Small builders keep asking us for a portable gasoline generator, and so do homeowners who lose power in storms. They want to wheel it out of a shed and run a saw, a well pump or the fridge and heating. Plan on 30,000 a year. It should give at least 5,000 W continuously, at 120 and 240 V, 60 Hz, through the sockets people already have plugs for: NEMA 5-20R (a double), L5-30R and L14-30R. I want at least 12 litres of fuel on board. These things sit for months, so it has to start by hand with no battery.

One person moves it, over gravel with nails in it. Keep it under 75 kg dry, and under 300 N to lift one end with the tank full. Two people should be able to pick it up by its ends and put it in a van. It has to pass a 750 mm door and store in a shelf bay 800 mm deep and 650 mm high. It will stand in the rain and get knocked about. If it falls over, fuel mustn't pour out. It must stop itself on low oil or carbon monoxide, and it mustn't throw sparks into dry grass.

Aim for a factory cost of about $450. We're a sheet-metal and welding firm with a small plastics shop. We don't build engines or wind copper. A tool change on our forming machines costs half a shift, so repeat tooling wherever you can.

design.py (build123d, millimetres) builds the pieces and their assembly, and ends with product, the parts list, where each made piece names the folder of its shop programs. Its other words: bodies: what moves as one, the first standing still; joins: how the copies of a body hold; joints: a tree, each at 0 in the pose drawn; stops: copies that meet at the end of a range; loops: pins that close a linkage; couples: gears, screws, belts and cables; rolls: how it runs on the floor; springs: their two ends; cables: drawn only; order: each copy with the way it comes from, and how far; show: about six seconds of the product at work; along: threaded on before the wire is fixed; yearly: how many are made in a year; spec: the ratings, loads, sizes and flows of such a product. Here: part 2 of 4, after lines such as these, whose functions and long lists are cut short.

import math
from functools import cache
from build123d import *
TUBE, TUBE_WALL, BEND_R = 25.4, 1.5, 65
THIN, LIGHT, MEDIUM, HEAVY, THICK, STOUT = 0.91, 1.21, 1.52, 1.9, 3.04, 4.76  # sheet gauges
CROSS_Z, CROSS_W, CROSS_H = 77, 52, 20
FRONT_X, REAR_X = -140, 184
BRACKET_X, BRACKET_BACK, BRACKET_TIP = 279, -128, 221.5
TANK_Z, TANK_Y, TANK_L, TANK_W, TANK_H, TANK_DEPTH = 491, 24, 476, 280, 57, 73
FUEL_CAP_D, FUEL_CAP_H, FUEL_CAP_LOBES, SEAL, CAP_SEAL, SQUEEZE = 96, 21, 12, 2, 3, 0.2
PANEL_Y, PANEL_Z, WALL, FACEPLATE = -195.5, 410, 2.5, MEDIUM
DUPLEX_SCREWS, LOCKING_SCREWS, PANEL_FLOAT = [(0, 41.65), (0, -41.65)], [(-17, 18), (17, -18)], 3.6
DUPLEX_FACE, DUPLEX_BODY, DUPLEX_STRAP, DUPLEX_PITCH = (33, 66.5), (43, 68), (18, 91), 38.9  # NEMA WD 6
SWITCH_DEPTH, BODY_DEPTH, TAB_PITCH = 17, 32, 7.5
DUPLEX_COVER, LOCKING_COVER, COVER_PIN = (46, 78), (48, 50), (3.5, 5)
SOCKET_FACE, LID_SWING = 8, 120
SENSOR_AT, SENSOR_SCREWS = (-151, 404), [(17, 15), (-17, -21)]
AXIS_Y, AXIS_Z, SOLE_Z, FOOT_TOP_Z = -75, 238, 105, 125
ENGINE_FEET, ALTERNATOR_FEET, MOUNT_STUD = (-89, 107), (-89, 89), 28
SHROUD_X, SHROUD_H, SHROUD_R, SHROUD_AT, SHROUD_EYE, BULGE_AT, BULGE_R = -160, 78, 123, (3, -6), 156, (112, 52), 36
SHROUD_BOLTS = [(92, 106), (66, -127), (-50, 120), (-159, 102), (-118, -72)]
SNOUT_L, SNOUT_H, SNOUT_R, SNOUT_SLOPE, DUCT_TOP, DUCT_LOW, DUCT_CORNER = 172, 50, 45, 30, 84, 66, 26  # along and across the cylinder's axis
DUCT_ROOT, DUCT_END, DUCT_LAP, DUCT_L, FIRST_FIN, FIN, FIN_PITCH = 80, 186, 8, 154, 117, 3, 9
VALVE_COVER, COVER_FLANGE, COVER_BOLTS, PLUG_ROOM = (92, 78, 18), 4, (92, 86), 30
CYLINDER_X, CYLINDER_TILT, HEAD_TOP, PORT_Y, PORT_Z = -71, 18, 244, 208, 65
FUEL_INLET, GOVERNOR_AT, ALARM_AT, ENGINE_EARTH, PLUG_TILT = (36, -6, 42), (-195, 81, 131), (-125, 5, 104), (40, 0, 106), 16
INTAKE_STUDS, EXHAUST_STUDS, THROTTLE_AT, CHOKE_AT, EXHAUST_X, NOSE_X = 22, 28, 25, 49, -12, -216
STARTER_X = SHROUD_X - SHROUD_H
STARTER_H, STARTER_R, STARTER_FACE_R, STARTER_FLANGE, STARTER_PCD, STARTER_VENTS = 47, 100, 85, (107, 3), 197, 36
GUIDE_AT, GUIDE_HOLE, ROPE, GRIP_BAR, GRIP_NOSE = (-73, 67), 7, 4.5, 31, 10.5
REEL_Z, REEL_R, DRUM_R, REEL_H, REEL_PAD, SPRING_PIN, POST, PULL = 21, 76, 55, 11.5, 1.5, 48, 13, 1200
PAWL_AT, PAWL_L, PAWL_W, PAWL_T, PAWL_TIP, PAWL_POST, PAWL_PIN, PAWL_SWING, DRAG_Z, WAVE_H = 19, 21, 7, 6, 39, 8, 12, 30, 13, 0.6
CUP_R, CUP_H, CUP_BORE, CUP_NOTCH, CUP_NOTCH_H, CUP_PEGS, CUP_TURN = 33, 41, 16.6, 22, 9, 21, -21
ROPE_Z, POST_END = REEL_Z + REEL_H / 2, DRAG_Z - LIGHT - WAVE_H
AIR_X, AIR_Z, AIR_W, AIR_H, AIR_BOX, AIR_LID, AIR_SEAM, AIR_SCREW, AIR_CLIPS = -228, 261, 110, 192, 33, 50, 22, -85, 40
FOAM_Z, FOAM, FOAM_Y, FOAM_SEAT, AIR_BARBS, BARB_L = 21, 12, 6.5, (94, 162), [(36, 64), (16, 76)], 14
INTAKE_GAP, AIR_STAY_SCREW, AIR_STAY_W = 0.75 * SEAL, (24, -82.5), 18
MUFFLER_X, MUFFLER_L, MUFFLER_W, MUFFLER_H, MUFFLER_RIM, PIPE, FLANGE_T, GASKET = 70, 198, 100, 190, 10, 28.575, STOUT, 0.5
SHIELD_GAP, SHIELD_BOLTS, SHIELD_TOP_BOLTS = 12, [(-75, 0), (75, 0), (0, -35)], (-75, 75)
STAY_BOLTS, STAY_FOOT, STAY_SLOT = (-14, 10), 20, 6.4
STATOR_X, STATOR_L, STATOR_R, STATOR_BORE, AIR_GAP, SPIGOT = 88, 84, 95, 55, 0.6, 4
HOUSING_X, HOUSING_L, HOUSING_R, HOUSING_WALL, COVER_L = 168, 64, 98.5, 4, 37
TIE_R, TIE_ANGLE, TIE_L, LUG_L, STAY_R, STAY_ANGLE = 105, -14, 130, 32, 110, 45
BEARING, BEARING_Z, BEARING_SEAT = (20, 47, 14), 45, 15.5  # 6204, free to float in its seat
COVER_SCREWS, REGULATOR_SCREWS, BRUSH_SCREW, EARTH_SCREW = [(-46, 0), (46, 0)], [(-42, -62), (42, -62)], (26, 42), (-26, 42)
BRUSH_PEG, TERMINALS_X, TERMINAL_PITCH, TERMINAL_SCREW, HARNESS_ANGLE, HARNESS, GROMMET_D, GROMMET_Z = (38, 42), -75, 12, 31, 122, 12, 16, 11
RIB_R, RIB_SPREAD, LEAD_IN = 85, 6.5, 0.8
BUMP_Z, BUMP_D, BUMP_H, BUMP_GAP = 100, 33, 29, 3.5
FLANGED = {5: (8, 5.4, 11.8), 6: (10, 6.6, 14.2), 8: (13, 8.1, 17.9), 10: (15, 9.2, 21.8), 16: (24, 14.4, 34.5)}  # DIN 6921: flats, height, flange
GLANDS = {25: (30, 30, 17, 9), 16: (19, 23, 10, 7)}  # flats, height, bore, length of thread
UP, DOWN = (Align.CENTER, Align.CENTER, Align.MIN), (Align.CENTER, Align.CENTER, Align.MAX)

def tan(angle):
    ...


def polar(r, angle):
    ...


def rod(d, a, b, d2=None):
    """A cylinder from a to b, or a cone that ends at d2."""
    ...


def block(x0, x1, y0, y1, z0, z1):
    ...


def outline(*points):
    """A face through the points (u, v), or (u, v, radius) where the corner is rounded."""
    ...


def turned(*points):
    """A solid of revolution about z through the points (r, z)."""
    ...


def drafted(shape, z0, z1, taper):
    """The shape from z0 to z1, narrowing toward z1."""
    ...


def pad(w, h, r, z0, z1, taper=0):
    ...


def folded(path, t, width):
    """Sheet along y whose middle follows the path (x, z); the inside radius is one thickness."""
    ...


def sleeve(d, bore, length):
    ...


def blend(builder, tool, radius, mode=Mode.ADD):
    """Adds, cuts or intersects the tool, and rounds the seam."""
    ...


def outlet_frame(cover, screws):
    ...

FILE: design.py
def make_duplex_outlet():
    """Its strap lies behind the faceplate."""
    with BuildPart() as outlet:
        add([pad(*DUPLEX_FACE, 0.6, -FACEPLATE, 5), pad(*DUPLEX_BODY, 1, -FACEPLATE, -BODY_DEPTH), pad(*DUPLEX_STRAP, 4, -FACEPLATE, -FACEPLATE - LIGHT)])
        with BuildSketch(Plane.XY.offset(5)):
            with Locations((0, 3.2)), GridLocations(1, DUPLEX_PITCH, 1, 2):  # NEMA 5-20R
                with GridLocations(12.7, 1, 2, 1):
                    Rectangle(2, 8)
                with Locations((-8.5, 0)):
                    Rectangle(6, 2)
                with Locations((0, -11.9)):
                    Circle(2.6)
        extrude(amount=-20, mode=Mode.SUBTRACT)
        add(pad(26, 7, 1, 4, 5), mode=Mode.SUBTRACT)
        with Locations((0, 0, 4)), GridLocations(13, 1, 2, 1):
            Box(10, 5, 1, align=UP)  # test and reset buttons
        with Locations((0, 0, -BODY_DEPTH)), GridLocations(1, 2 * TAB_PITCH, 1, 3):
            Cylinder(3.8, 3, align=DOWN)  # screw terminals
        with Locations(*DUPLEX_SCREWS):
            Hole(1.7)
    return outlet.part

def make_locking_outlet(blades):
    with BuildPart() as outlet:
        add([outlet_frame(LOCKING_COVER, LOCKING_SCREWS), rod(40, (0, 0, -BODY_DEPTH), (0, 0, SOCKET_FACE))])  # the face stands clear of bosses and lugs
        with BuildSketch(Plane.XY.offset(SOCKET_FACE)):
            for k in range(blades):  # NEMA L5-30R with three blades, L14-30R with four
                SlotArc(Edge.make_circle(12.7, start_angle=360 * k / blades + 65, end_angle=360 * k / blades + 115), 2.4)
        extrude(amount=-22, mode=Mode.SUBTRACT)
        with Locations((0, 0, -BODY_DEPTH)), PolarLocations(2 * TAB_PITCH, blades, 90):
            Cylinder(3.8, 3, align=DOWN)  # screw terminals
    return outlet.part


def make_outlet_lid(cover, screws=()):
    w, h = cover
    y, z = h / 2 + COVER_PIN[0], COVER_PIN[1]
    with BuildPart() as lid:
        add(pad(w, h - 0.2, 9, 3, 12, 3))
        fillet(lid.faces().sort_by(Axis.Z)[-1].edges(), 3.5)
        add([rod(4.4, (-11.3, y, z), (11.3, y, z)), rod(2, (-14.5, y, z), (14.5, y, z)), block(-11.3, 11.3, y - 5, y, z, z + 2.2)])
        add(rod(22, (0, -h / 2, 8), (0, -h / 2, 10)))  # finger tab
        if h > 1.5 * w:
            with BuildSketch(Plane.YZ):
                Polygon((-4.5, 11), (4.5, 11), (0, 14.5), align=None)
            extrude(amount=w / 2 - 2, both=True)
        add([pad(w - 3, h - 3.2, 7.5, 3, SOCKET_FACE + 1.5), *[pad(6.6, 9, 1, 0, 8).moved(Pos(*screw)) for screw in screws]], mode=Mode.SUBTRACT)
        with Locations((0, h / 2 - 1)), GridLocations(26, 1, 2, 1):
            Box(3.4, 2.6, 8, align=UP, mode=Mode.SUBTRACT)
    return lid.part


def make_sensor():
    with BuildPart() as sensor:
        add([pad(44, 52, 4, 0, 22).moved(Pos(0, -3)), rod(24, (0, 0, 0), (0, 0, -HEAVY))])
        with Locations(Rot(Z=-35)), GridLocations(1, 3, 1, 6), Locations((0, 0, -HEAVY)):
            Box(16, 1.4, 3, mode=Mode.SUBTRACT)
        add([rod(2.8, (x, y, 0), (x, y, 12)) for x, y in SENSOR_SCREWS], mode=Mode.SUBTRACT)
        with Locations((12, 0, 22)), GridLocations(1, TAB_PITCH, 1, 3):
            Box(2.8, 0.5, 8, align=UP)
    return sensor.part


def make_gland(d):
    """Body, seal and dome nut as one."""
    flats, high, bore, length = GLANDS[d]
    with BuildPart() as gland:
        with BuildSketch():
            RegularPolygon(flats / 2, 6, major_radius=False)
        extrude(amount=0.64 * high)
        add(turned((0, -length), (d / 2, -length), (d / 2, 0), (0.48 * flats, 0), (0.48 * flats, high, flats / 6), (0, high)))
        Hole(bore / 2)
    return gland.part


# ---------------------------------------------------------------- Engine, bought bare; the crank turns about x

CYLINDER = Plane((CYLINDER_X, 0, 0), x_dir=(1, 0, 0), z_dir=(0, *polar(1, CYLINDER_TILT)))
PLUG_IN_HEAD = Pos(0, -49, 200) * Rot(X=PLUG_TILT)  # points out under the tank, for the plug wrench
PLUG, PLUG_SEAT, GUIDE_SEAT = CYLINDER.location * PLUG_IN_HEAD, 22, HEAD_TOP + COVER_FLANGE
ALONG_CYLINDER = Rot(Z=180 - CYLINDER_TILT)  # seen from the starter
COVER_HOLES = [(x * COVER_BOLTS[0] / 2, y * COVER_BOLTS[1] / 2) for x in (-1, 1) for y in (-1, 1)]
TIES = [polar(TIE_R, TIE_ANGLE + 90 * k) for k in range(4)]
CARBURETTOR_L = SHROUD_X - AIR_X - INTAKE_GAP
SOLE, FOOT_TOP = SOLE_Z - AXIS_Z, FOOT_TOP_Z - AXIS_Z
FILLER = Plane((6, -76, -70), x_dir=(1, 0, 0), z_dir=(0, -1, 1))
CRANKCASE = [(-72, -120, 8), (-84, -70, 40), (-84, 30, 50), (-40, 96, 50), (70, 104, 30), (126, 20, 30), (122, -80, 20), (92, -120, 8)]
CASE_BOLTS = [(-77, 44), (-85, -30), (-73, -107), (0, 102), (120, 40), (116, -92)]


def snout_outline(grow, root=0):
    """Leads the fan's air out to the cylinder."""
    end, top, low, r = SNOUT_L + grow, -DUCT_TOP - grow, DUCT_LOW + grow, SNOUT_R + grow
    return ALONG_CYLINDER * outline((root, top), (end, top, r), (end, low, r), (root, low))


def duct_outline(end, inset=1):
    """Round cylinder and head, inside the air guide."""
    top, low, back = inset - DUCT_TOP, DUCT_LOW - inset, GUIDE_SEAT - 0.5
    with BuildSketch() as sketch:
        add(outline((DUCT_ROOT, top), (back - DUCT_CORNER, top), (back, top + DUCT_CORNER), (back, low, 3), (DUCT_ROOT, low)))
        Rectangle(2 * end, 200, mode=Mode.INTERSECT)
    return ALONG_CYLINDER * sketch.sketch


def shroud_flange():
    with BuildSketch() as sketch:
        add(snout_outline(7))
        with Locations(SHROUD_AT):
            Circle(SHROUD_R + 7)
        with Locations(BULGE_AT):
            Circle(BULGE_R + 6)
        for bolt in SHROUD_BOLTS:
            SlotCenterPoint(0.9 * Vector(bolt), bolt, 22)
    return sketch.sketch


def make_engine_block():
    ridge, face = STATOR_X + SPIGOT, Plane((SHROUD_X, 0, 0), x_dir=(0, -1, 0), z_dir=(-1, 0, 0))
    with BuildPart() as engine:
        with BuildSketch(Plane.YZ.offset(SHROUD_X + 5)):
            add(outline(*CRANKCASE))
        extrude(amount=155)
        fillet(engine.faces().sort_by(Axis.X)[-1].edges(), 5)
        with BuildSketch(Plane.YZ.offset(-26)):
            add(outline(*CRANKCASE))
            offset(amount=5)
        extrude(amount=16)  # flanges of case and cover
        with BuildSketch(face):
            add([shroud_flange(), duct_outline(GUIDE_SEAT)])
            add(snout_outline(-1, DUCT_ROOT), mode=Mode.SUBTRACT)  # cooling air passes here to the fins
        extrude(amount=-8)
        add(block(-150, -32, -82, 100, SOLE, SOLE + 14))
        add([rod(68, (SHROUD_X + 4, -BULGE_AT[0], BULGE_AT[1]), (-140, -BULGE_AT[0], BULGE_AT[1]), 64), rod(74, (-150, -62, 42), (-72, -62, 42), 66)])
        add([rod(19, (-32, y, z), (12 if z > 0 else -6, y, z)) for y, z in CASE_BOLTS])
        add([rod(7, (-35, y, z), (-30, y, z)) for y, z in CASE_BOLTS])
        add([block(-124, -34, -90 + 2 * k, -60, -79 - 6 * k, -76 - 6 * k) for k in range(5)])  # sump fins
        with Locations(Location((-78, -80, -55), (90, 0, 0))):
            add(pad(76, 33, 3, 0, 8))
        add([block(-97, -50, -87, -80, -36, -10), rod(22, (-72, -80, -22), (-72, -90, -22)), rod(13, (-104, -80, -42), (-104, -90, -42)),
             rod(23, (-88, -70, -116), (-88, -88, -116)), rod(22, (-95, -72, 60), (-95, -72, 112))])
        add([rod(d, (x, -84, z), (x, -91, z)) for d, x, z in ((10, -72, -22), (5, -104, -42), (10, -88, -116))], mode=Mode.SUBTRACT)
        add([rod(30, (FRONT_X, y, FOOT_TOP), (FRONT_X, y, FOOT_TOP + 45)) for y in ENGINE_FEET], mode=Mode.SUBTRACT)
        add([block(FRONT_X - 13, FRONT_X + 13, y - 12, y + 12, SOLE, FOOT_TOP) for y in ENGINE_FEET])
        add([rod(11, (FRONT_X, y, SOLE), (FRONT_X, y, FOOT_TOP)) for y in ENGINE_FEET], mode=Mode.SUBTRACT)
        x, y, z = GOVERNOR_AT
        add([rod(8, (-125, y, 60), (-125, y, z + 2)), block(x - 3, -125, y - 4, y + 4, z - 1, z + 2)])  # governor arm
        with Locations(ALARM_AT):
            Box(30, 30, 14, align=DOWN)  # seat of the oil alarm
        # Bell that carries the stator
        add([rod(180, (-2, 0, 0), (ridge - 12, 0, 0), 186), rod(2 * HOUSING_R, (ridge - 14, 0, 0), (ridge, 0, 0))])
        add([rod(36, (-2, *polar(84, a)), (ridge, *polar(84, a)), 42) for a in (144, 198, 90, 36, -40)])
        add([rod(21, (ridge - 24, y, z), (ridge, y, z)) for y, z in TIES])
        add(rod(12, (ridge - 22, *polar(HOUSING_R, TIE_ANGLE + 180)), (14, *polar(90, TIE_ANGLE + 180)), 3))  # rib of the near lug
        add([rod(170, (12, 0, 0), (ridge, 0, 0)), rod(2 * STATOR_R + 0.05, (STATOR_X, 0, 0), (ridge, 0, 0)), rod(50, (-14, 0, 0), (12, 0, 0))], mode=Mode.SUBTRACT)
        add([rod(6, (ridge - 24, y, z), (ridge, y, z)) for y, z in TIES], mode=Mode.SUBTRACT)
        add([block(18, 62, -110, 110, z - 3.5, z + 3.5) for z in (15, -1, -17, -36)], mode=Mode.SUBTRACT)
        with Locations(ENGINE_EARTH):
            Cylinder(7, 14, align=DOWN)  # boss of the earth screw
            Hole(2.5, 12)
        with Locations(FILLER):
            Cylinder(17, 34, align=UP)
            add(rod(34, (0, 0, 34), (0, 0, 70)), mode=Mode.SUBTRACT)
        # Cylinder and head
        with Locations(CYLINDER):
            add([rod(96, (0, 0, 60), (0, 0, DUCT_END)), pad(76, 72, 14, DUCT_END, HEAD_TOP), pad(112, 104, 14, HEAD_TOP - 4, HEAD_TOP)])
            add([rod(13, (x, y, HEAD_TOP - 18), (x, y, HEAD_TOP)) for x, y in COVER_HOLES])
        with BuildSketch(face.offset(SHROUD_X - CYLINDER_X)):
            with Locations(ALONG_CYLINDER), Locations(*[(s, 0) for s in range(FIRST_FIN, HEAD_TOP - 6, FIN_PITCH)]):
                Rectangle(FIN, 200)
            add(duct_outline(HEAD_TOP, 2), mode=Mode.INTERSECT)
        extrude(amount=56, both=True)  # fins
        with BuildSketch(face):
            add(duct_outline(DUCT_END))
            add(duct_outline(GUIDE_SEAT, 4), mode=Mode.SUBTRACT)
        extrude(amount=SHROUD_X - EXHAUST_X)  # walls that keep the air on the barrel
        add(PLUG * rod(26, (0, 0, -36), (0, 0, PLUG_SEAT)))
        add(PLUG * rod(PLUG_ROOM, (0, 0, PLUG_SEAT), (0, 0, 70)), mode=Mode.SUBTRACT)
        add([CYLINDER * rod(6, (x, y, HEAD_TOP - 14), (x, y, HEAD_TOP)) for x, y in COVER_HOLES], mode=Mode.SUBTRACT)
        add(rod(40, (SHROUD_X, PORT_Y, PORT_Z), (EXHAUST_X, PORT_Y, PORT_Z)))
        add([rod(18, (-30, PORT_Y, PORT_Z + z), (EXHAUST_X, PORT_Y, PORT_Z + z)) for z in (-EXHAUST_STUDS, EXHAUST_STUDS)])
        add([rod(8, (EXHAUST_X, PORT_Y, PORT_Z + z), (EXHAUST_X + 17, PORT_Y, PORT_Z + z)) for z in (-EXHAUST_STUDS, EXHAUST_STUDS)])
        add([rod(25, (SHROUD_X, PORT_Y, PORT_Z), (EXHAUST_X, PORT_Y, PORT_Z)), rod(30.1, (SHROUD_X, 0, 0), (0, 0, 0))], mode=Mode.SUBTRACT)
        add([rod(6, (SHROUD_X, -u, v), (SHROUD_X + 12, -u, v)) for u, v in SHROUD_BOLTS], mode=Mode.SUBTRACT)
    return engine.part


def make_engine_crank():
    """With flywheel and fan; z is the crank's axis toward the starter, from the face that takes the cup."""
    back, end = NOSE_X - SHROUD_X + 0.3, NOSE_X - 18
    with BuildPart() as crank:
        add(turned((0, 19), (8, 19), (8, 0), (30, 0), (30, -20), (96, -20), (96, back + 4), (22, back + 4), (22, back), (15, back), (15, end + 32), (12, end + 32),
                   (12, end + 30), (9, end), (5, end), (5, end + 28), (0, end + 28)))
        with PolarLocations(78, 18), Locations(Location((0, 0, -20), (0, 0, 25))):
            Box(36, 2, 32, align=UP)
        with PolarLocations(CUP_PEGS, 3):
            Cylinder(2.4, 3, align=UP)
    return crank.part


def make_valve_cover():
    with BuildPart() as cover:
        add([pad(112, 104, 14, 0, COVER_FLANGE), pad(*VALVE_COVER, COVER_FLANGE, 18, 8)])
        fillet(cover.faces().sort_by(Axis.Z)[-1].edges(), 8)
        add(Pos(Z=-HEAD_TOP) * PLUG_IN_HEAD * rod(PLUG_ROOM, (0, 0, 0), (0, 0, 70)), mode=Mode.SUBTRACT)
        with Locations(*COVER_HOLES):
            Hole(3.3)
    return cover.part


GUIDE_LEG = DUCT_END - DUCT_LAP - GUIDE_SEAT
AIR_GUIDE = [(-DUCT_LOW, GUIDE_LEG), (-DUCT_LOW, LIGHT / 2), (DUCT_TOP - DUCT_CORNER, LIGHT / 2), (DUCT_TOP, LIGHT / 2 - DUCT_CORNER), (DUCT_TOP, GUIDE_LEG)]


def make_air_guide():
    """Wraps the head, so that the shroud's air must pass through its fins to the exhaust side; x is up across the cylinder."""
    w, h, r = VALVE_COVER
    with BuildPart() as guide:
        with Locations((0, SHROUD_X + DUCT_L / 2 - CYLINDER_X)):
            add(folded(AIR_GUIDE, LIGHT, DUCT_L))
        add(pad(h + 2, w + 2, r + 1, -1, 2), mode=Mode.SUBTRACT)  # for the valve cover
        with Locations(Location((DUCT_TOP - DUCT_CORNER, 0, 0), (0, 45, 0))):
            Box(50, PLUG_ROOM, 40, mode=Mode.SUBTRACT)  # for the spark plug
        with Locations(*[(y, x) for x, y in COVER_HOLES]):
            Hole(3.3, 2 * LIGHT)
    return guide.part


def make_plug_cap():
    return turned((0, 0), (11, 0), (11, 8), (8, 10), (8, 30), (11, 32), (11, 44, 4), (0, 44))

def make_oil_alarm():
    """Fed by the magneto and worked by the oil switch; one tab is the stop line, the other lights the lamp."""
    with BuildPart() as alarm:
        add(pad(28, 28, 3, 0, 16))
        with Locations((0, 0, 16)), GridLocations(1, 2 * TAB_PITCH, 1, 2):
            Box(6.3, 0.8, 8, align=UP)
    return alarm.part


def intake_flange():
    return SlotOverall(2 * INTAKE_STUDS + 18, 40)


def make_carburettor():
    """Along -x from the head, with the two studs that carry the air box."""
    length = CARBURETTOR_L
    with BuildPart() as carb:
        add([rod(36, (0, 0, 0), (0, 0, length)), rod(46, (0, -14, length / 2), (0, -62, length / 2)), rod(7, (10, -28, FUEL_INLET[2]), FUEL_INLET)])
        add([rod(14, (0, 0, THROTTLE_AT), (0, 34, THROTTLE_AT)), rod(6, (0, 34, THROTTLE_AT), (0, 57, THROTTLE_AT))])
        with BuildSketch(Plane.XY, Plane.XY.offset(length - 8)):
            add(intake_flange())
        extrude(amount=8)
        add([rod(6, (x, 0, 0), (x, 0, length + 12)) for x in (-INTAKE_STUDS, INTAKE_STUDS)])
        add([rod(25, (0, 0, 0), (0, 0, length)), rod(6.1, (0, 14, CHOKE_AT), (0, 30, CHOKE_AT))], mode=Mode.SUBTRACT)
    return carb.part


def make_choke_lever():
    with BuildPart() as lever:
        add([rod(6, (0, 0, -2.9), (0, 0, 12)), block(-36, 5, -4, 4, 10, 13)])
    return lever.part


def make_dipstick():
    with BuildPart() as stick:
        add(turned((0, 0), (13, 0), (13, 4), (15, 4), (15, 7), (11, 12), (0, 12)))
        with BuildSketch(Plane.YZ):
            add(outline((-15, 6), (15, 6), (13, 28, 5), (-13, 28, 5)))
        extrude(amount=3.5, both=True)
    return stick.part


@cache
def shroud_form(inset):
    bulge = turned((0, -20), (BULGE_R + 2 - inset, -20, 10), (BULGE_R - 6 - inset, 42 - inset, 10 - inset), (0, 42 - inset))
    snout = drafted(snout_outline(20 * tan(SNOUT_SLOPE) - inset / polar(1, SNOUT_SLOPE)[0]), -20, SNOUT_H - inset, SNOUT_SLOPE)
    with BuildPart() as form:
        with Locations(SHROUD_AT):
            add(turned((0, -35), (SHROUD_R + 1.2 - inset, -35), (SHROUD_R - 2.7 - inset, SHROUD_H - inset, 9 - inset), (0, SHROUD_H - inset)))
        blend(form, snout.fillet(10 - inset, snout.faces().sort_by(Axis.Z)[-1].edges()), 8 + inset)
        blend(form, Pos(*BULGE_AT) * Rot(Z=205) * bulge, 6 + inset)
        blend(form, block(-220, 220, -220, 220, -40, THIN - inset), 3 + inset)
    return form.part


STARTER_BOLTS = [polar(STARTER_PCD / 2, 120 * k) for k in range(3)]


def make_shroud():
    with BuildPart() as shroud:
        add(shroud_form(0))
        add(shroud_form(THIN), mode=Mode.SUBTRACT)
        with BuildSketch():
            add(shroud_flange())
        extrude(amount=SHROUD_H, mode=Mode.INTERSECT)
        for d, places in ((SHROUD_EYE, [(0, 0)]), (7, STARTER_BOLTS + SHROUD_BOLTS)):
            with Locations(*places):
                Hole(d / 2)
    return shroud.part


# ---------------------------------------------------------------- Recoil starter

def starter_form(inset):
    top = STARTER_H - inset
    with BuildPart() as form:
        add(turned((0, 0), (STARTER_R - 1.05 * inset, 0), (STARTER_FACE_R - 0.73 * inset, top, 3.5 - inset), (0, top)))
        with Locations((GUIDE_AT[0], GUIDE_AT[1] - 22)):
            add(pad(26 - 2 * inset, 45 - 2 * inset, 7 - inset, 0, top - 4, 1))
        with PolarLocations(STARTER_PCD / 2 + 10, 6):
            add(pad(44 + 2 * inset, 24 + 2 * inset, 11 + inset, STARTER_H, 0, 1.5), mode=Mode.SUBTRACT)  # room for the bolts
    return form.part


def make_starter_housing():
    roof, (flange, thick) = STARTER_H - WALL, STARTER_FLANGE
    with BuildPart() as housing:
        add(starter_form(0))
        Cylinder(flange, thick, align=UP)
        add(starter_form(WALL), mode=Mode.SUBTRACT)
        with BuildSketch(Plane.XY.offset(roof)):
            with PolarLocations(0, STARTER_VENTS, 5):
                add(outline((52, -2.2, 2), (80, -3.9, 3.4), (80, 3.9, 3.4), (52, 2.2, 2)))
            with PolarLocations(47, STARTER_VENTS, 5):
                Circle(2.6)
        extrude(amount=WALL, mode=Mode.SUBTRACT)
        with Locations(*[Rot(Z=sector + 12 + 6 * k) * Pos(91.2, 0) for sector in (0, 60, 180, 240, 300) for k in range(7)]):
            add(pad(11.6, 7, 2.8, STARTER_H, 0, 0.8), mode=Mode.SUBTRACT)
        add(rod(79, (0, 0, STARTER_H), (0, 0, STARTER_H - 0.6), 76), mode=Mode.SUBTRACT)
        with PolarLocations(STARTER_PCD / 2, 6):
            Hole(3.3)
        add(rod(GUIDE_HOLE, (GUIDE_AT[0], GUIDE_AT[1] - 5, ROPE_Z), (GUIDE_AT[0], GUIDE_AT[1] + 5, ROPE_Z)), mode=Mode.SUBTRACT)
        # The collar, open over a third of its round, whose edge catches the spring as the reel is turned; the reel's post and its ribs
        add(turned((11.3, REEL_Z + WALL + 0.3), (13, REEL_Z + WALL + 0.3), (13.3, roof), (11, roof)))
        add(drafted(outline((0, -0.5), (40, -0.5), (-20, 35)), REEL_Z, REEL_Z + REEL_H, 1), mode=Mode.SUBTRACT)
        add(turned((2.1, POST_END), (4, POST_END), (4, DRAG_Z), (POST / 2 - 0.3, DRAG_Z), (POST / 2, roof), (1.8, roof)))
        with PolarLocations(24, 6, 30):
            add(pad(38, 2.2, 0.5, roof, REEL_Z + REEL_H + 1, 0.8))
    return housing.part


def make_rope_eyelet():
    r = GUIDE_HOLE / 2 - 0.1
    return turned((3, 1.3, 0.8), (5.5, 1.3, 1), (5.5, 0), (r, 0), (r, -WALL), (4.5, -WALL), (4.5, -WALL - 0.8), (3, -WALL - 0.8, 0.6))


def make_reel():
    """z = 0 is the underside; each pawl turns on a post and swings out against a wall."""
    drop, wall = DRAG_Z + 0.2 - REEL_Z, CUP_R - 2
    with BuildSketch() as stop:
        Circle(wall - 0.2)
        Circle(wall - 3.6, mode=Mode.SUBTRACT)
        with Locations(Location((PAWL_AT, 0), PAWL_SWING)), Locations((PAWL_W / 2, -4)):
            Rectangle(20, 32, align=(Align.MIN, Align.CENTER), mode=Mode.INTERSECT)
        fillet(stop.vertices(), 0.5)
    with BuildPart() as reel:
        add(turned((POST / 2 + 0.1, WALL), (POST / 2 + 0.2, drop), (9.3, drop), (9.4, -REEL_PAD, 1), (wall, -REEL_PAD), (wall, 0), (REEL_R, 0), (REEL_R, WALL), (DRUM_R, WALL + 0.6),
                   (DRUM_R, REEL_H - WALL - 0.6), (REEL_R, REEL_H - WALL), (REEL_R, REEL_H), (DRUM_R - WALL, REEL_H), (DRUM_R - WALL - 0.2, WALL, 0.6),
                   (9.4, WALL, 0.6), (9.2, REEL_H), (POST / 2 + 0.2, REEL_H)))
        with PolarLocations(0, 2):
            add([rod(PAWL_POST, (PAWL_AT, 0, -REEL_PAD), (PAWL_AT, 0, drop), PAWL_POST - 0.15), drafted(stop.sketch, -REEL_PAD, drop, 0.6)])
        with Locations((SPRING_PIN, 0)):
            add(turned((0, WALL), (2, WALL), (1.9, REEL_H - 2), (1, REEL_H), (0, REEL_H)))  # pointed, to enter the spring's hook
        with PolarLocations(PAWL_AT, 2):
            add(rod(3.2, (0, 0, drop), (0, 0, WALL), 2.9), mode=Mode.SUBTRACT)
        with PolarLocations(41, 8, 22.5):
            Hole(7)
        with Locations((1 - DRUM_R, 0)):
            add(pad(6, ROPE + 0.5, 0.4, REEL_H, WALL + 0.2, 1), mode=Mode.SUBTRACT)  # slit for the rope's knot
    return reel.part


def make_pawl():
    """Swung out, its tip lies flat on the edge of a notch in the cup."""
    half = PAWL_W / 2
    with BuildPart() as pawl:
        with BuildSketch():
            Circle(PAWL_POST / 2 + 2.75)
            add(outline((-half, 0), (-half, PAWL_W * tan(PAWL_TIP) - PAWL_L, 1), (half, -PAWL_L, 0.5), (half, 0)))
            Circle(PAWL_POST / 2 + 0.15, mode=Mode.SUBTRACT)
        extrude(amount=PAWL_T)
        add(rod(3, (0, -PAWL_PIN, 0), (0, -PAWL_PIN, -2)))
    return pawl.part


PIN_IN, PIN_OUT = (Vector(PAWL_AT, 0) + Vector(0, -PAWL_PIN).rotate(Axis.Z, a) for a in (0, PAWL_SWING))
DRAG_SWING = PIN_IN.get_angle(PIN_OUT)


def make_drag_plate():
    """Held back by friction when the reel starts, its slots swing the pawls out."""
    with BuildPart() as plate:
        with BuildSketch():
            Circle(CUP_R - 2)
            Circle(4.15, mode=Mode.SUBTRACT)
            with PolarLocations((PIN_IN.length + PIN_OUT.length) / 2, 2, math.degrees(math.atan2(PIN_IN.Y, PIN_IN.X))):
                SlotCenterToCenter(PIN_OUT.length - PIN_IN.length - 0.1, 3.3, mode=Mode.SUBTRACT)
        extrude(amount=LIGHT)
    return plate.part


def make_recoil_spring():
    """Runs clockwise from the housing's collar to a hook round the reel's pin, so that a pull winds it tighter."""
    ends = [(16 + 1.5 * k) * (-1) ** k for k in range(19)] + [1 - SPRING_PIN, SPRING_PIN + 2.35, SPRING_PIN - 2.35]
    with BuildPart() as spring:
        with BuildSketch():
            with BuildLine():
                for a, b in zip(ends, ends[1:]):
                    ThreePointArc((a, 0), ((a + b) / 2, (b - a) / 2), (b, 0))
                Line((ends[-1], 0), (ends[-1], 4))
            trace(line_width=0.6)
            add(outline((10.1, -2.5), (10.7, -2.5), (10.7, -0.3), (16.3, -0.3), (16.3, 0.3), (10.1, 0.3)))
        extrude(amount=8)
    return spring.part


def cup_form(inset, high=CUP_H):
    r = CUP_R + MEDIUM - inset
    return turned((0, inset), (r, inset, 6 - inset), (r, high), (0, high))


def make_starter_cup():
    with BuildPart() as cup:
        add(cup_form(0))
        add(cup_form(MEDIUM), mode=Mode.SUBTRACT)
        with Locations((0, 0, CUP_H)), PolarLocations(CUP_R, 4):
            Box(10, CUP_NOTCH, 2 * CUP_NOTCH_H, mode=Mode.SUBTRACT)
        Hole(CUP_BORE / 2)
        with PolarLocations(CUP_PEGS, 3):
            Hole(2.5)
    return cup.part


def knot_pocket():
    return pad(12, 42, 5.5, GRIP_BAR + 17, GRIP_BAR - 11, 4)


def make_starter_grip():
    """Its round nose rests in the rope guide; the knot lies in the pocket on top."""
    with BuildPart() as grip:
        for z, a, b in ((0, 9.5, 10), (12, 10, 13), (GRIP_BAR - 5, 10, 25)):
            with BuildSketch(Plane.XY.offset(z)):
                Ellipse(a, b)
        loft()
        Sphere(GRIP_NOSE)
        with BuildSketch(Plane.XZ.shift_origin((0, 0, GRIP_BAR))):
            Ellipse(12, 16)
        extrude(amount=28, both=True)
        chamfer(grip.faces().filter_by(Plane.XZ).edges(), 2)
        add(knot_pocket(), mode=Mode.SUBTRACT)
        Hole(ROPE / 2 + 0.25)
    return grip.part


# ---------------------------------------------------------------- Air cleaner: z = 0 is the back of the box

AIR_PORT, AIR_PARTING = AXIS_Z + PORT_Z - AIR_Z, AIR_BOX - 6


def air_box_form(inset):
    seam = AIR_PARTING
    with BuildPart() as form:
        add(pad(AIR_W - 2 * inset, AIR_H - 2 * inset, 16 - inset, seam, inset, 2))
        fillet(form.faces().sort_by(Axis.Z)[0].edges(), 6 - inset)
        add(pad(AIR_W - 2 * inset, AIR_H - 2 * inset, 16 - inset, seam, AIR_BOX, -1 if inset else 1))
    return form.part


def foam_seat(z0, z1):
    """Box and lid squeeze the foam between two of these rims."""
    with BuildSketch() as rim:
        with Locations((0, FOAM_Y)):
            RectangleRounded(*FOAM_SEAT, 9)
        offset(amount=-2.4, mode=Mode.SUBTRACT)
    return drafted(rim.sketch, z0, z1, 0.7)


def make_air_box():
    seam = AIR_PARTING
    with BuildPart() as box:
        add(air_box_form(0))
        add(air_box_form(WALL), mode=Mode.SUBTRACT)
        add(rod(10, (0, AIR_SCREW, 1), (0, AIR_SCREW, AIR_BOX), 9))
        add(rod(3.4, (0, AIR_SCREW, AIR_BOX), (0, AIR_SCREW, WALL), 3), mode=Mode.SUBTRACT)
        add(foam_seat(1, FOAM_Z))
        with Locations((0, -25)), GridLocations(30, 1, 2, 1):
            add(pad(2.2, 80, 0.5, 1, FOAM_Z, 0.8))  # ribs under the foam
        with BuildSketch(Plane.YZ.offset(-AIR_CLIPS / 2), Plane.YZ.offset(AIR_CLIPS / 2)):
            Polygon((AIR_H / 2 - 1, seam), (AIR_H / 2 + 1, seam), (AIR_H / 2 - 1, AIR_BOX), align=None)
        extrude(amount=6, both=True)
        add([rod(8.4, (x, y, 0), (x, y, -BARB_L), 8) for x, y in AIR_BARBS])  # for the vent and breather hoses
        add([rod(4.6, (x, y, WALL), (x, y, -BARB_L), 5) for x, y in AIR_BARBS], mode=Mode.SUBTRACT)
        with Locations((0, AIR_PORT)):
            Hole(12.5)
            with GridLocations(2 * INTAKE_STUDS, 1, 2, 1):
                Hole(4.6)
        with Locations(AIR_STAY_SCREW):
            Hole(4.1)
    return box.part


def make_intake_gasket():
    with BuildPart() as gasket:
        with BuildSketch():
            add(intake_flange())
        extrude(amount=SEAL)
        Hole(12.5)
        with GridLocations(2 * INTAKE_STUDS, 1, 2, 1):
            Hole(4.6)
    return gasket.part


AIR_STAY_WAY = Vector(AIR_STAY_SCREW) + Vector(-PORT_Y, AIR_Z - AXIS_Z) - Vector(SHROUD_BOLTS[-1])
AIR_STAY_L, AIR_STAY_H = AIR_STAY_WAY.length, SHROUD_X - THIN - AIR_X
AIR_STAY = [(-AIR_STAY_W / 2, STOUT / 2), (34, STOUT / 2), (34, AIR_STAY_H - STOUT / 2), (AIR_STAY_L + AIR_STAY_W / 2, AIR_STAY_H - STOUT / 2)]


def make_air_stay():
    """Steadies the lower end of the air box from a bolt of the shroud."""
    with BuildPart() as stay:
        add(folded(AIR_STAY, STOUT, AIR_STAY_W))
        fillet(stay.edges().filter_by(Axis.Z).group_by(Axis.X)[0], AIR_STAY_W / 2 - 0.5)
        Hole(3.3)
        with Locations((AIR_STAY_L, 0)):
            Hole(2.5)
    return stay.part


def air_lid_form(inset):
    with BuildPart() as form:
        add(pad(AIR_W + 5.6 - 2 * inset, AIR_H + 5.6 - 2 * inset, 18.8 - inset, AIR_SEAM, AIR_BOX + 3 - inset, 0.6))
        add(pad(AIR_W + 2 - 2 * inset, AIR_H + 2 - 2 * inset, 17 - inset, AIR_SEAM, AIR_LID - inset, 1))
        chamfer(form.faces().sort_by(Axis.Z)[-1].edges(), 8 - 0.586 * inset)
    return form.part


def air_lid_inlets():
    return [Location((x, -AIR_H / 2 - 5, AIR_BOX + 6.6), (-90, 0, 0)) * pad(16.5, 7.2, 1, 0, 34, 0.6) for x in (-34.5, -16, 16, 34.5)]


def air_lid_windows():
    return [block(x - 6.5, x + 6.5, AIR_H / 2 - 0.5, AIR_H / 2 + 5, AIR_PARTING - 0.1, AIR_BOX - 1) for x in (-AIR_CLIPS / 2, AIR_CLIPS / 2)]


def make_air_lid():
    with BuildPart() as lid:
        add(air_lid_form(0))
        with BuildSketch(Plane.XY.offset(AIR_LID)):
            add(outline((-42, -48, 31), (47, -48), (47, 16), (-42, 16, 31)))
        extrude(amount=1.2, taper=30)
        with BuildSketch(Plane.XY.offset(AIR_LID + 1.2)):
            add(outline((-34, -36, 3), (30, -36, 3), (-2, 16, 3)))
        extrude(amount=-0.8, mode=Mode.SUBTRACT)
        for y, h in ((52, 40), (-66, 18)):
            with Locations((0, y)):
                add(pad(76, h, 4, AIR_LID, AIR_LID - 0.8), mode=Mode.SUBTRACT)
        add(air_lid_form(WALL), mode=Mode.SUBTRACT)
        add(rod(13, (0, AIR_SCREW, AIR_BOX), (0, AIR_SCREW, AIR_LID - 1), 13.6))
        add([rod(9, (0, AIR_SCREW, AIR_BOX + 8), (0, AIR_SCREW, AIR_LID), 9.4), rod(4.6, (0, AIR_SCREW, AIR_BOX), (0, AIR_SCREW, AIR_LID), 4.8)], mode=Mode.SUBTRACT)
        add(foam_seat(AIR_LID - 1, FOAM_Z + 0.7 * FOAM))
        add(air_lid_inlets() + air_lid_windows(), mode=Mode.SUBTRACT)
    return lid.part


def make_air_filter():
    with BuildPart() as foam:
        with BuildSketch(), Locations((0, FOAM_Y)):
            RectangleRounded(AIR_W - 2 * WALL, AIR_H - 2 * WALL - 2 * FOAM_Y, 16 - WALL)
        extrude(amount=FOAM)
    return foam.part


# ---------------------------------------------------------------- Muffler, along z

PIPE_Y = (MUFFLER_H - MUFFLER_W) / 2
PIPE_L, TAIL_PIPE_L, TAIL_PIPE_OUT, SCREEN_SCREW = 130, 70, 18, 7
SHIELD_X, SHIELD_Y = (size / 2 + SHIELD_GAP + THIN / 2 for size in (MUFFLER_W, MUFFLER_H))
SHIELD = [(SHIELD_X - 10, -MUFFLER_H / 2), (SHIELD_X, -MUFFLER_H / 2), (SHIELD_X, SHIELD_Y - 33), (SHIELD_X - 33, SHIELD_Y), (-35, SHIELD_Y)]
STAY_AT = polar(STAY_R, STAY_ANGLE)
STAY_REACH, STAY_HOLES = PORT_Y - MUFFLER_W / 2 - SHIELD_GAP - STAY_AT[0], [PORT_Z - PIPE_Y + y - STAY_AT[1] for y in STAY_BOLTS]
STAY = [(-12, HEAVY / 2), (STAY_REACH - HEAVY / 2, HEAVY / 2), (STAY_REACH - HEAVY / 2, STAY_FOOT + 12)]


def oval(inset, z0, z1):
    with BuildPart() as part:
        with BuildSketch(Plane.XY.offset(z0)):
            SlotOverall(MUFFLER_H - 2 * inset, MUFFLER_W - 2 * inset, rotation=90)
        extrude(amount=z1 - z0)
    return part.part


def make_pipe(length):
    return sleeve(PIPE, PIPE - 2 * TUBE_WALL, length)


def make_tail_pipe():
    with BuildPart() as pipe:
        add(make_pipe(TAIL_PIPE_L))
        add(rod(3.3, (0, 0, TAIL_PIPE_L - SCREEN_SCREW), (0, PIPE, TAIL_PIPE_L - SCREEN_SCREW)), mode=Mode.SUBTRACT)
    return pipe.part


def make_muffler_shell():
    with BuildPart() as shell:
        add(oval(0, 0, MUFFLER_L))
        add(oval(LIGHT, 0, MUFFLER_L), mode=Mode.SUBTRACT)
    return shell.part


def muffler_end_form(inset):
    form = oval(LIGHT + inset, inset - MUFFLER_RIM, 0)
    return form.fillet(4.5 - inset, form.faces().sort_by(Axis.Z)[0].edges())


def make_muffler_end():
    with BuildPart() as end:
        add(muffler_end_form(0))
        add(muffler_end_form(LIGHT), mode=Mode.SUBTRACT)
        with Locations((0, PIPE_Y)):
            Hole(PIPE / 2 + 0.1)
    return end.part


def make_baffle():
    with BuildPart() as baffle:
        add(oval(LIGHT + 0.1, 0, LIGHT))
        with Locations((0, -PIPE_Y)), GridLocations(14, 14, 4, 4):
            Hole(3.5)
    return baffle.part


def make_exhaust_flange(t=FLANGE_T, bore=PIPE + 0.2):
    with BuildPart() as flange:
        with BuildSketch():
            add(outline((0, -62, 12), (26, 0, 24), (0, 62, 12), (-26, 0, 24)))
            Circle(bore / 2, mode=Mode.SUBTRACT)
            with GridLocations(1, 2 * EXHAUST_STUDS, 1, 2):
                Circle(4.3, mode=Mode.SUBTRACT)
        extrude(amount=t)
    return flange.part


def make_muffler_stay():
    """Slots in its foot take up the muffler's place, and the long leaf bends as the pipe grows hot."""
    low, high = STAY_HOLES[0] - 9, STAY_HOLES[1] + 9
    with BuildPart() as stay:
        add(folded(STAY, HEAVY, -2 * low))
        with BuildSketch():
            Circle(10)
            add(outline((-7.4, -6.7), (STAY_REACH - 8, low), (STAY_REACH, low), (STAY_REACH, high), (STAY_REACH - 8, high), (6.6, 7.5)))
            Circle(4.4, mode=Mode.SUBTRACT)
        extrude(amount=50, mode=Mode.INTERSECT)
        with BuildSketch(Plane.YZ), Locations(*[(y, STAY_FOOT) for y in STAY_HOLES]):
            SlotCenterToCenter(STAY_SLOT, 6.6, rotation=90)
        extrude(amount=STAY_REACH, mode=Mode.SUBTRACT)
    return stay.part


def make_heat_shield():
    """Bolted on side and roof, with a lip along its lower edge."""
    with BuildPart() as shield:
        add(folded(SHIELD, THIN, MUFFLER_L + 8))
        with Locations(Plane.YZ), Locations(*SHIELD_BOLTS):
            Hole(3.5)
        with Locations(*[(0, y, SHIELD_Y) for y in SHIELD_TOP_BOLTS]):
            Hole(3.5)
    return shield.part


def make_spark_screen():
    with BuildPart() as screen:
        add(turned((0, 1), (PIPE / 2 + 1, 1), (PIPE / 2 + 1, -2 * SCREEN_SCREW), (PIPE / 2 + 0.04, -2 * SCREEN_SCREW), (PIPE / 2 + 0.04, 0), (0, 0)))
        add(rod(4.5, (0, 0, -SCREEN_SCREW), (0, PIPE, -SCREEN_SCREW)), mode=Mode.SUBTRACT)
        Hole(PIPE / 2 - 2)  # the cone of 0.5 mm mesh is left out
    return screen.part


# ---------------------------------------------------------------- Alternator, along z from the engine

FOOT_X = REAR_X - HOUSING_X
ROTOR_END = HOUSING_X + BEARING_Z + BEARING[2] + 0.5
END_WALL = HOUSING_L - HOUSING_WALL
NUT_SEAT, CUTTER = ALTERNATOR_FEET[1] - 11, 15.875
CLIP_AT, CLIP_REACH, CLIP_Z = Rot(Z=HARNESS_ANGLE) * Pos(75, 0) * Rot(Z=-90), 14.5, HARNESS / 2 + 2.3
CLIP_SCREW, TERMINAL_SCREWS = tuple((CLIP_AT * Pos(CLIP_REACH, 0)).position)[:2], [(TERMINALS_X, y) for y in (-TERMINAL_SCREW, TERMINAL_SCREW)]
TAPPED = COVER_SCREWS + REGULATOR_SCREWS + TERMINAL_SCREWS + [BRUSH_SCREW, EARTH_SCREW, CLIP_SCREW]

def make_stator():
    return turned((STATOR_BORE, 0), (58, 0), (58, -22, 8), (82, -22, 8), (82, 0), (STATOR_R, 0), (STATOR_R, STATOR_L), (82, STATOR_L),
                  (82, STATOR_L + 22, 8), (58, STATOR_L + 22, 8), (58, STATOR_L), (STATOR_BORE, STATOR_L))


def make_rotor():
    """Two poles, fan and slip rings on a hollow shaft with a 1:5 taper."""
    seat = HOUSING_X + BEARING_Z
    with BuildPart() as rotor:
        add(rod(2 * (STATOR_BORE - AIR_GAP), (0, 0, STATOR_X), (0, 0, STATOR_X + STATOR_L)))
        Box(84, 120, 400, mode=Mode.INTERSECT)
        with Locations(Location((0, 0, STATOR_X + STATOR_L / 2), (90, 0, 0))):
            add(pad(90, STATOR_L + 34, 20, -24, 24))  # field winding
        add(turned((0, -10), (16, -10), (16, 24), (80, 24), (80, 26), (15, 26), (15, seat - 18), (16, seat - 18), (16, seat - 2), (13, seat - 2), (13, seat), (BEARING[0] / 2, seat), (BEARING[0] / 2, ROTOR_END), (0, ROTOR_END)))
        with PolarLocations(62, 12), Locations((0, 0, 26)):
            Box(34, 2, 28, align=UP)
        add([rod(23.6, (0, 0, -10), (0, 0, 21), 17.4), rod(10.6, (0, 0, 20), (0, 0, ROTOR_END))], mode=Mode.SUBTRACT)
    return rotor.part


def foot_pockets(z0, z1):
    """They leave a solid column round each foot's stud."""
    return [Pos(x, (SOLE + FOOT_TOP) / 2) * pad(15, 12, 2, z0, z1, 1) for x in ALTERNATOR_FEET]


def housing_room():
    with BuildPart() as room:
        add(turned((0, 0), (HOUSING_R - 5.2, 0), (HOUSING_R - 6.7, END_WALL, 2), (0, END_WALL)))
        with Locations(*[Rot(Z=TIE_ANGLE + 90 * k + side * RIB_SPREAD) * Pos(RIB_R + 8, 0) for k in range(4) for side in (-1, 1)]):
            add(pad(18, 7, 2, END_WALL, 0, 0.9), mode=Mode.SUBTRACT)  # ribs that bear on the stator beside each tie bolt
        with PolarLocations(HOUSING_R - 6, 4, TIE_ANGLE):
            add(pad(10, 15, 4, 0, LUG_L - 2, 1.5))  # thins the wall behind each lug
        add(foot_pockets(0, FOOT_X - 7.5))
    return room.part


def foot_cores():
    return [rod(11, (x, SOLE - 40, FOOT_X), (x, FOOT_TOP + 1, FOOT_X), 9) for x in ALTERNATOR_FEET]


@cache
def housing_casting():
    """As cast: stock is left in the seats and on the feet, and the holes are cored undersize."""
    a, b, y = BEARING[1] / 2, BEARING_Z, ALTERNATOR_FEET[1]
    low, high = SOLE - 0.8, FOOT_TOP + 0.8
    with BuildPart() as casting:
        add(turned((0, 0), (HOUSING_R, 0), (HOUSING_R - 1.5, HOUSING_L), (0, HOUSING_L)))
        with BuildSketch():
            with PolarLocations(0, 4, TIE_ANGLE):
                add(outline((95, -9.5), (TIE_R + 7.5, -6, 5.9), (TIE_R + 7.5, 6, 5.9), (95, 9.5)))
            with Locations(Rot(Z=STAY_ANGLE)), Locations((STAY_R, 0)):
                Circle(8)
                Rectangle(14, 5, align=(Align.MAX, Align.CENTER))
            with Locations((0, BUMP_Z + BUMP_H + BUMP_GAP - AXIS_Z)), GridLocations(10, 1, 2, 1):
                Rectangle(4.5, 9, align=(Align.CENTER, Align.MIN))  # ribs over the bump stop
        extrude(amount=LUG_L, taper=1)
        with BuildSketch():
            add(outline((18, -95), (y - 13, low), (y + 11.5, low), (y + 11.5, high), (y - 14, high), (58, -77)))
            add(outline((25, -95.5, 1.5), (y - 12, low + 6, 2), (y - 12, high - 5, 2), (y - 18, high - 3, 2), (56, -83.5, 2)), mode=Mode.SUBTRACT)
            mirror(about=Plane.YZ)
        extrude(amount=LUG_L - 2, taper=1)
        add([*foot_cores(), *foot_pockets(LUG_L - 2, FOOT_X + 7.5)], mode=Mode.SUBTRACT)
        add(housing_room(), mode=Mode.SUBTRACT)
        add(rod(2 * a + 9, (0, 0, b), (0, 0, END_WALL), 2 * a + 10))
        add([rod(10.4, (x, y, END_WALL - 9), (x, y, END_WALL), 11) for x, y in TAPPED])
        add([rod(3.9, (x, y, END_WALL - 9), (x, y, HOUSING_L), 3.3) for x, y in TAPPED], mode=Mode.SUBTRACT)
        add([rod(5.2, (x, y, 0), (x, y, LUG_L), 6.3) for x, y in (*TIES, STAY_AT)], mode=Mode.SUBTRACT)
        add([rod(2 * a - 0.5, (0, 0, b), (0, 0, b + BEARING_SEAT), 2 * a - 1.4), rod(40, (0, 0, b), (0, 0, HOUSING_L), 39)], mode=Mode.SUBTRACT)
        with Locations(*[Rot(Z=angle) * Pos(HOUSING_R - 2, 0) for angle in range(178, 224, 9)]):
            add(pad(16, 10, 1, HOUSING_L, LUG_L - 2, 1.2), mode=Mode.SUBTRACT)  # air slots
        for (x, y), w, h in (((0, 56), 34, 48), ((-52, 42), 32, 38), ((58, 38), 24, 30), ((-52, -32), 30, 30), ((52, -32), 30, 30)):
            with Locations((x, y)):
                add(pad(w, h, 6, END_WALL, HOUSING_L, 3), mode=Mode.SUBTRACT)
    return casting.part


def make_rear_housing():
    with BuildPart() as housing:
        add(housing_casting())
        add([rod(2 * STATOR_R + 0.05, (0, 0, 0), (0, 0, SPIGOT)), rod(BEARING[1], (0, 0, BEARING_Z), (0, 0, BEARING_Z + BEARING_SEAT))], mode=Mode.SUBTRACT)
        add([rod(d + 2 * LEAD_IN, (0, 0, z), (0, 0, z + LEAD_IN), d) for d, z in ((2 * STATOR_R + 0.05, 0), (BEARING[1], BEARING_Z))], mode=Mode.SUBTRACT)
        add([block(-110, 110, SOLE - 2, SOLE, 0, LUG_L), rod(4, (*BRUSH_PEG, END_WALL), (*BRUSH_PEG, HOUSING_L))], mode=Mode.SUBTRACT)
        with BuildSketch():
            with GridLocations(2 * (NUT_SEAT + 15), 1, 2, 1), Locations((0, FOOT_TOP + CUTTER / 2)):
                SlotCenterToCenter(30, CUTTER)  # seats of the nuts
        extrude(amount=LUG_L, mode=Mode.SUBTRACT)
        add([rod(11, (y, SOLE, FOOT_X), (y, FOOT_TOP, FOOT_X)) for y in ALTERNATOR_FEET], mode=Mode.SUBTRACT)
        add([rod(6.6, (x, y, 0), (x, y, LUG_L)) for x, y in TIES] + [rod(8, (*STAY_AT, 0), (*STAY_AT, LUG_L))], mode=Mode.SUBTRACT)
        add([rod(5, (x, y, END_WALL - 9), (x, y, HOUSING_L)) for x, y in TAPPED], mode=Mode.SUBTRACT)
    return housing.part


def end_cover_form(inset):
    r, top = HOUSING_R - 1.5 - inset, COVER_L - inset
    with BuildPart() as form:
        add(turned((0, 0), (r, 0), (r - 1, top, 4 - inset), (0, top)))
        add([rod(19 + 2 * inset, (x, y, COVER_L), (x, y, WALL - inset), 17.6 + 2 * inset) for x, y in COVER_SCREWS], mode=Mode.SUBTRACT)  # screw wells
    return form.part


def cover_notch():
    """Open at the rim."""
    with BuildPart() as notch:
        with BuildSketch(Plane.YZ.offset(HOUSING_R - 10)):
            add(outline((-GROMMET_D / 2 - 0.4, 0), (GROMMET_D / 2 + 0.4, 0), *[(side * GROMMET_D / 2, GROMMET_Z + GROMMET_D / 2, GROMMET_D / 2 - 0.1) for side in (1, -1)]))
        extrude(amount=12)
    return Rot(Z=HARNESS_ANGLE) * notch.part


def make_end_cover():
    with BuildPart() as cover:
        add(end_cover_form(0))
        add(end_cover_form(WALL), mode=Mode.SUBTRACT)
        with BuildSketch(Plane.XY.offset(COVER_L)):
            for y in (22, 35, 48, 61, 74):  # air slots
                length = math.sqrt(86 ** 2 - y ** 2) - 8
                with GridLocations(length + 8, 2 * y, 2, 2):
                    SlotOverall(length, 6)
        extrude(amount=-WALL, mode=Mode.SUBTRACT)
        add(cover_notch(), mode=Mode.SUBTRACT)
        with Locations(*COVER_SCREWS):
            Hole(2.8)
    return cover.part


def make_brush_block():
    """z = 0 is the rear housing's end face."""
    ring = BEARING_Z - HOUSING_L - 10
    with BuildPart() as brushes:
        add([block(-10, 10, 34, 46, ring - 7, 8), block(-10, BRUSH_PEG[0] + 4, 35, 49, 0, 3), rod(3.9, (*BRUSH_PEG, 0), (*BRUSH_PEG, -2.8))])
        add([block(-3, 3, 16, 34, ring + z - 2.5, ring + z + 2.5) for z in (-4, 4)])
        with Locations((0, 40, 8)), GridLocations(10, 1, 2, 1):
            Box(0.8, 6.3, 8, align=UP)
        with Locations(BRUSH_SCREW):
            Hole(2.75)
    return brushes.part


def make_terminal_block():
    """Four studs between barriers, where the stator's leads meet the harness."""
    with BuildPart() as terminals:
        add([pad(18, 2 * TERMINAL_SCREW + 12, 3, 0, 3), pad(18, 4 * TERMINAL_PITCH + 1.5, 0.5, 3, 9)])
        with Locations((0, 0, 9)):
            with GridLocations(1, TERMINAL_PITCH, 1, 4):
                Cylinder(2.5, 10, align=UP)
                add(make_plain_nut(4, 8, 4))
            with GridLocations(1, TERMINAL_PITCH, 1, 5):
                Box(16, 1.4, 12, align=UP)
        with GridLocations(1, 2 * TERMINAL_SCREW, 1, 2):
            Hole(2.75)
    return terminals.part


def make_grommet():
    r, groove = HARNESS / 2, GROMMET_D / 2
    return turned((r, -4), (GROMMET_Z, -4, 1), (GROMMET_Z, -1.6), (groove, -1.6), (groove, 1.6), (GROMMET_Z, 1.6), (GROMMET_Z, 4, 1), (r, 4))


def make_harness_clip():
    with BuildPart() as clip:  # band and rubber lining as one
        add([rod(2 * CLIP_Z, (0, -6, CLIP_Z), (0, 6, CLIP_Z)), block(0, CLIP_REACH + 6, -6, 6, 0, 1.6)])
        add([rod(HARNESS, (0, -6, CLIP_Z), (0, 6, CLIP_Z)), rod(5.3, (CLIP_REACH, 0, 0), (CLIP_REACH, 0, 2))], mode=Mode.SUBTRACT)
    return clip.part


def make_regulator():
    with BuildPart() as regulator:
        with BuildSketch():
            Circle(86)
            add(outline((-52, -90), (52, -90), (52, -50), (-52, -50)), mode=Mode.INTERSECT)
        extrude(amount=3)
        with Locations((0, -64)):
            add(pad(62, 28, 6, 3, 26))
        with Locations(*REGULATOR_SCREWS):
            Hole(2.75)
    return regulator.part


# ---------------------------------------------------------------- Mounts, with +x outward from the upper stud, and fasteners

MOUNT_H = SOLE_Z - CROSS_Z


def make_mount_top():
    with BuildPart() as plate:
        add([folded([(-12, MOUNT_H - 2), (15, MOUNT_H - 2), (37, MOUNT_H + 20)], 4, 40), rod(10, (0, 0, MOUNT_H), (0, 0, MOUNT_H + 36))])
    return plate.part


def make_mount_base():
    with BuildPart() as plate:
        add([folded([(17, 2), (39, 2), (60, 23)], 4, 40), rod(8, (MOUNT_STUD, 0, 0), (MOUNT_STUD, 0, -14))])
    return plate.part


def make_mount_rubber():
    gap = (39 - 2 - 15 + MOUNT_H - 2) / math.sqrt(2)
    with BuildPart() as rubber:
        with Locations(Location((26, 0, MOUNT_H + 9), (0, 135, 0))):
            add(pad(19, 28, 3, 2, gap - 2))
    return rubber.part


def make_bump_stop():
    return turned((0, -45), (5, -45), (5, 0), (BUMP_D / 2, 0), (BUMP_D / 2 - 1, BUMP_H, 2), (0, BUMP_H))


def flanged_head(d, high):
    flats, _, flange = FLANGED[d]
    with BuildPart() as head:
        with BuildSketch():
            RegularPolygon(flats / 2, 6, major_radius=False)
        extrude(amount=high)
        add(turned((0, 0), (flange / 2, 0), (flange / 2, 1.1), (flats / 2 - 0.2, 2), (0, 2)))
    return head.part


@cache
def make_bolt(d, length):
    with BuildPart() as bolt:
        add(flanged_head(d, FLANGED[d][1]))
        Cylinder(d / 2, length, align=DOWN)
    return bolt.part


@cache
def make_nut(d):
    with BuildPart() as nut:
        add(flanged_head(d, d))
        Hole(d / 2)
    return nut.part


@cache
def make_plain_nut(d, flats, high):
    with BuildPart() as nut:
        with BuildSketch():
            RegularPolygon(flats / 2, 6, major_radius=False)
            Circle(d / 2, mode=Mode.SUBTRACT)
        extrude(amount=high)
    return nut.part


def make_closed_nut():
    return turned((2.5, 0), (5.5, 0), (5.5, 12), (0, 12), (0, 10), (2.5, 10))


def make_countersunk_screw():
    with BuildPart() as screw:
        add(turned((0, -16), (2.5, -16), (2.5, -3.1), (5.6, 0), (0, 0)))
        with BuildSketch():
            RegularPolygon(1.5, 6, major_radius=False)
        extrude(amount=-2.3, mode=Mode.SUBTRACT)
    return screw.part


@cache
def make_spacer(d, length):
    """Takes a bolt's clamping force past rubber or plastic."""
    return sleeve(d + 3, d + 0.4, length)


@cache
def make_screw(d, length):
    """Pan-head tapping screw with a cross recess."""
    with BuildPart() as screw:
        add(turned((0, -length), (0.1 * d, -length), (d / 2, 0.8 * d - length), (d / 2, 0), (0.95 * d, 0), (0.95 * d, 0.8 * d, 0.4 * d), (0, 0.8 * d)))
        with Locations((0, 0, 0.8 * d)), PolarLocations(0, 2, angular_range=180):
            Box(d, d / 5, d, mode=Mode.SUBTRACT)
    return screw.part


# ---------------------------------------------------------------- Places

def toward_starter(x):
    return Plane((x, AXIS_Y, AXIS_Z), x_dir=(0, -1, 0), z_dir=(-1, 0, 0)).location


def toward_alternator(x):
    return Plane((x, AXIS_Y, AXIS_Z), x_dir=(0, 1, 0), z_dir=(1, 0, 0)).location


FLIP = Rot(180, 0, 0)
ENDS = [Rot(Z=0), Rot(Z=180)]
ENGINE, TANK = Pos(0, AXIS_Y, AXIS_Z), Pos(0, TANK_Y, TANK_Z)
SHROUD, STARTER, HEAD = toward_starter(SHROUD_X), toward_starter(STARTER_X), ENGINE * CYLINDER.location
REEL, CUP = STARTER * Pos(Z=REEL_Z), toward_starter(NOSE_X) * Rot(Z=CUP_TURN)
HOUSING = toward_alternator(HOUSING_X)
END_FACE = HOUSING * Pos(Z=HOUSING_L)
PANEL = Plane((0, PANEL_Y, PANEL_Z), x_dir=(1, 0, 0), z_dir=(0, -1, 0)).location
PLATE = PANEL * Pos(Z=WALL + FACEPLATE)
BRACKETS = {side: PANEL * Pos(side * BRACKET_X, 0, -HEAVY / 2) for side in (-1, 1)}
SENSOR = Plane((HEAVY / 2 - BRACKET_X, *SENSOR_AT), x_dir=(0, 1, 0), z_dir=(1, 0, 0)).location
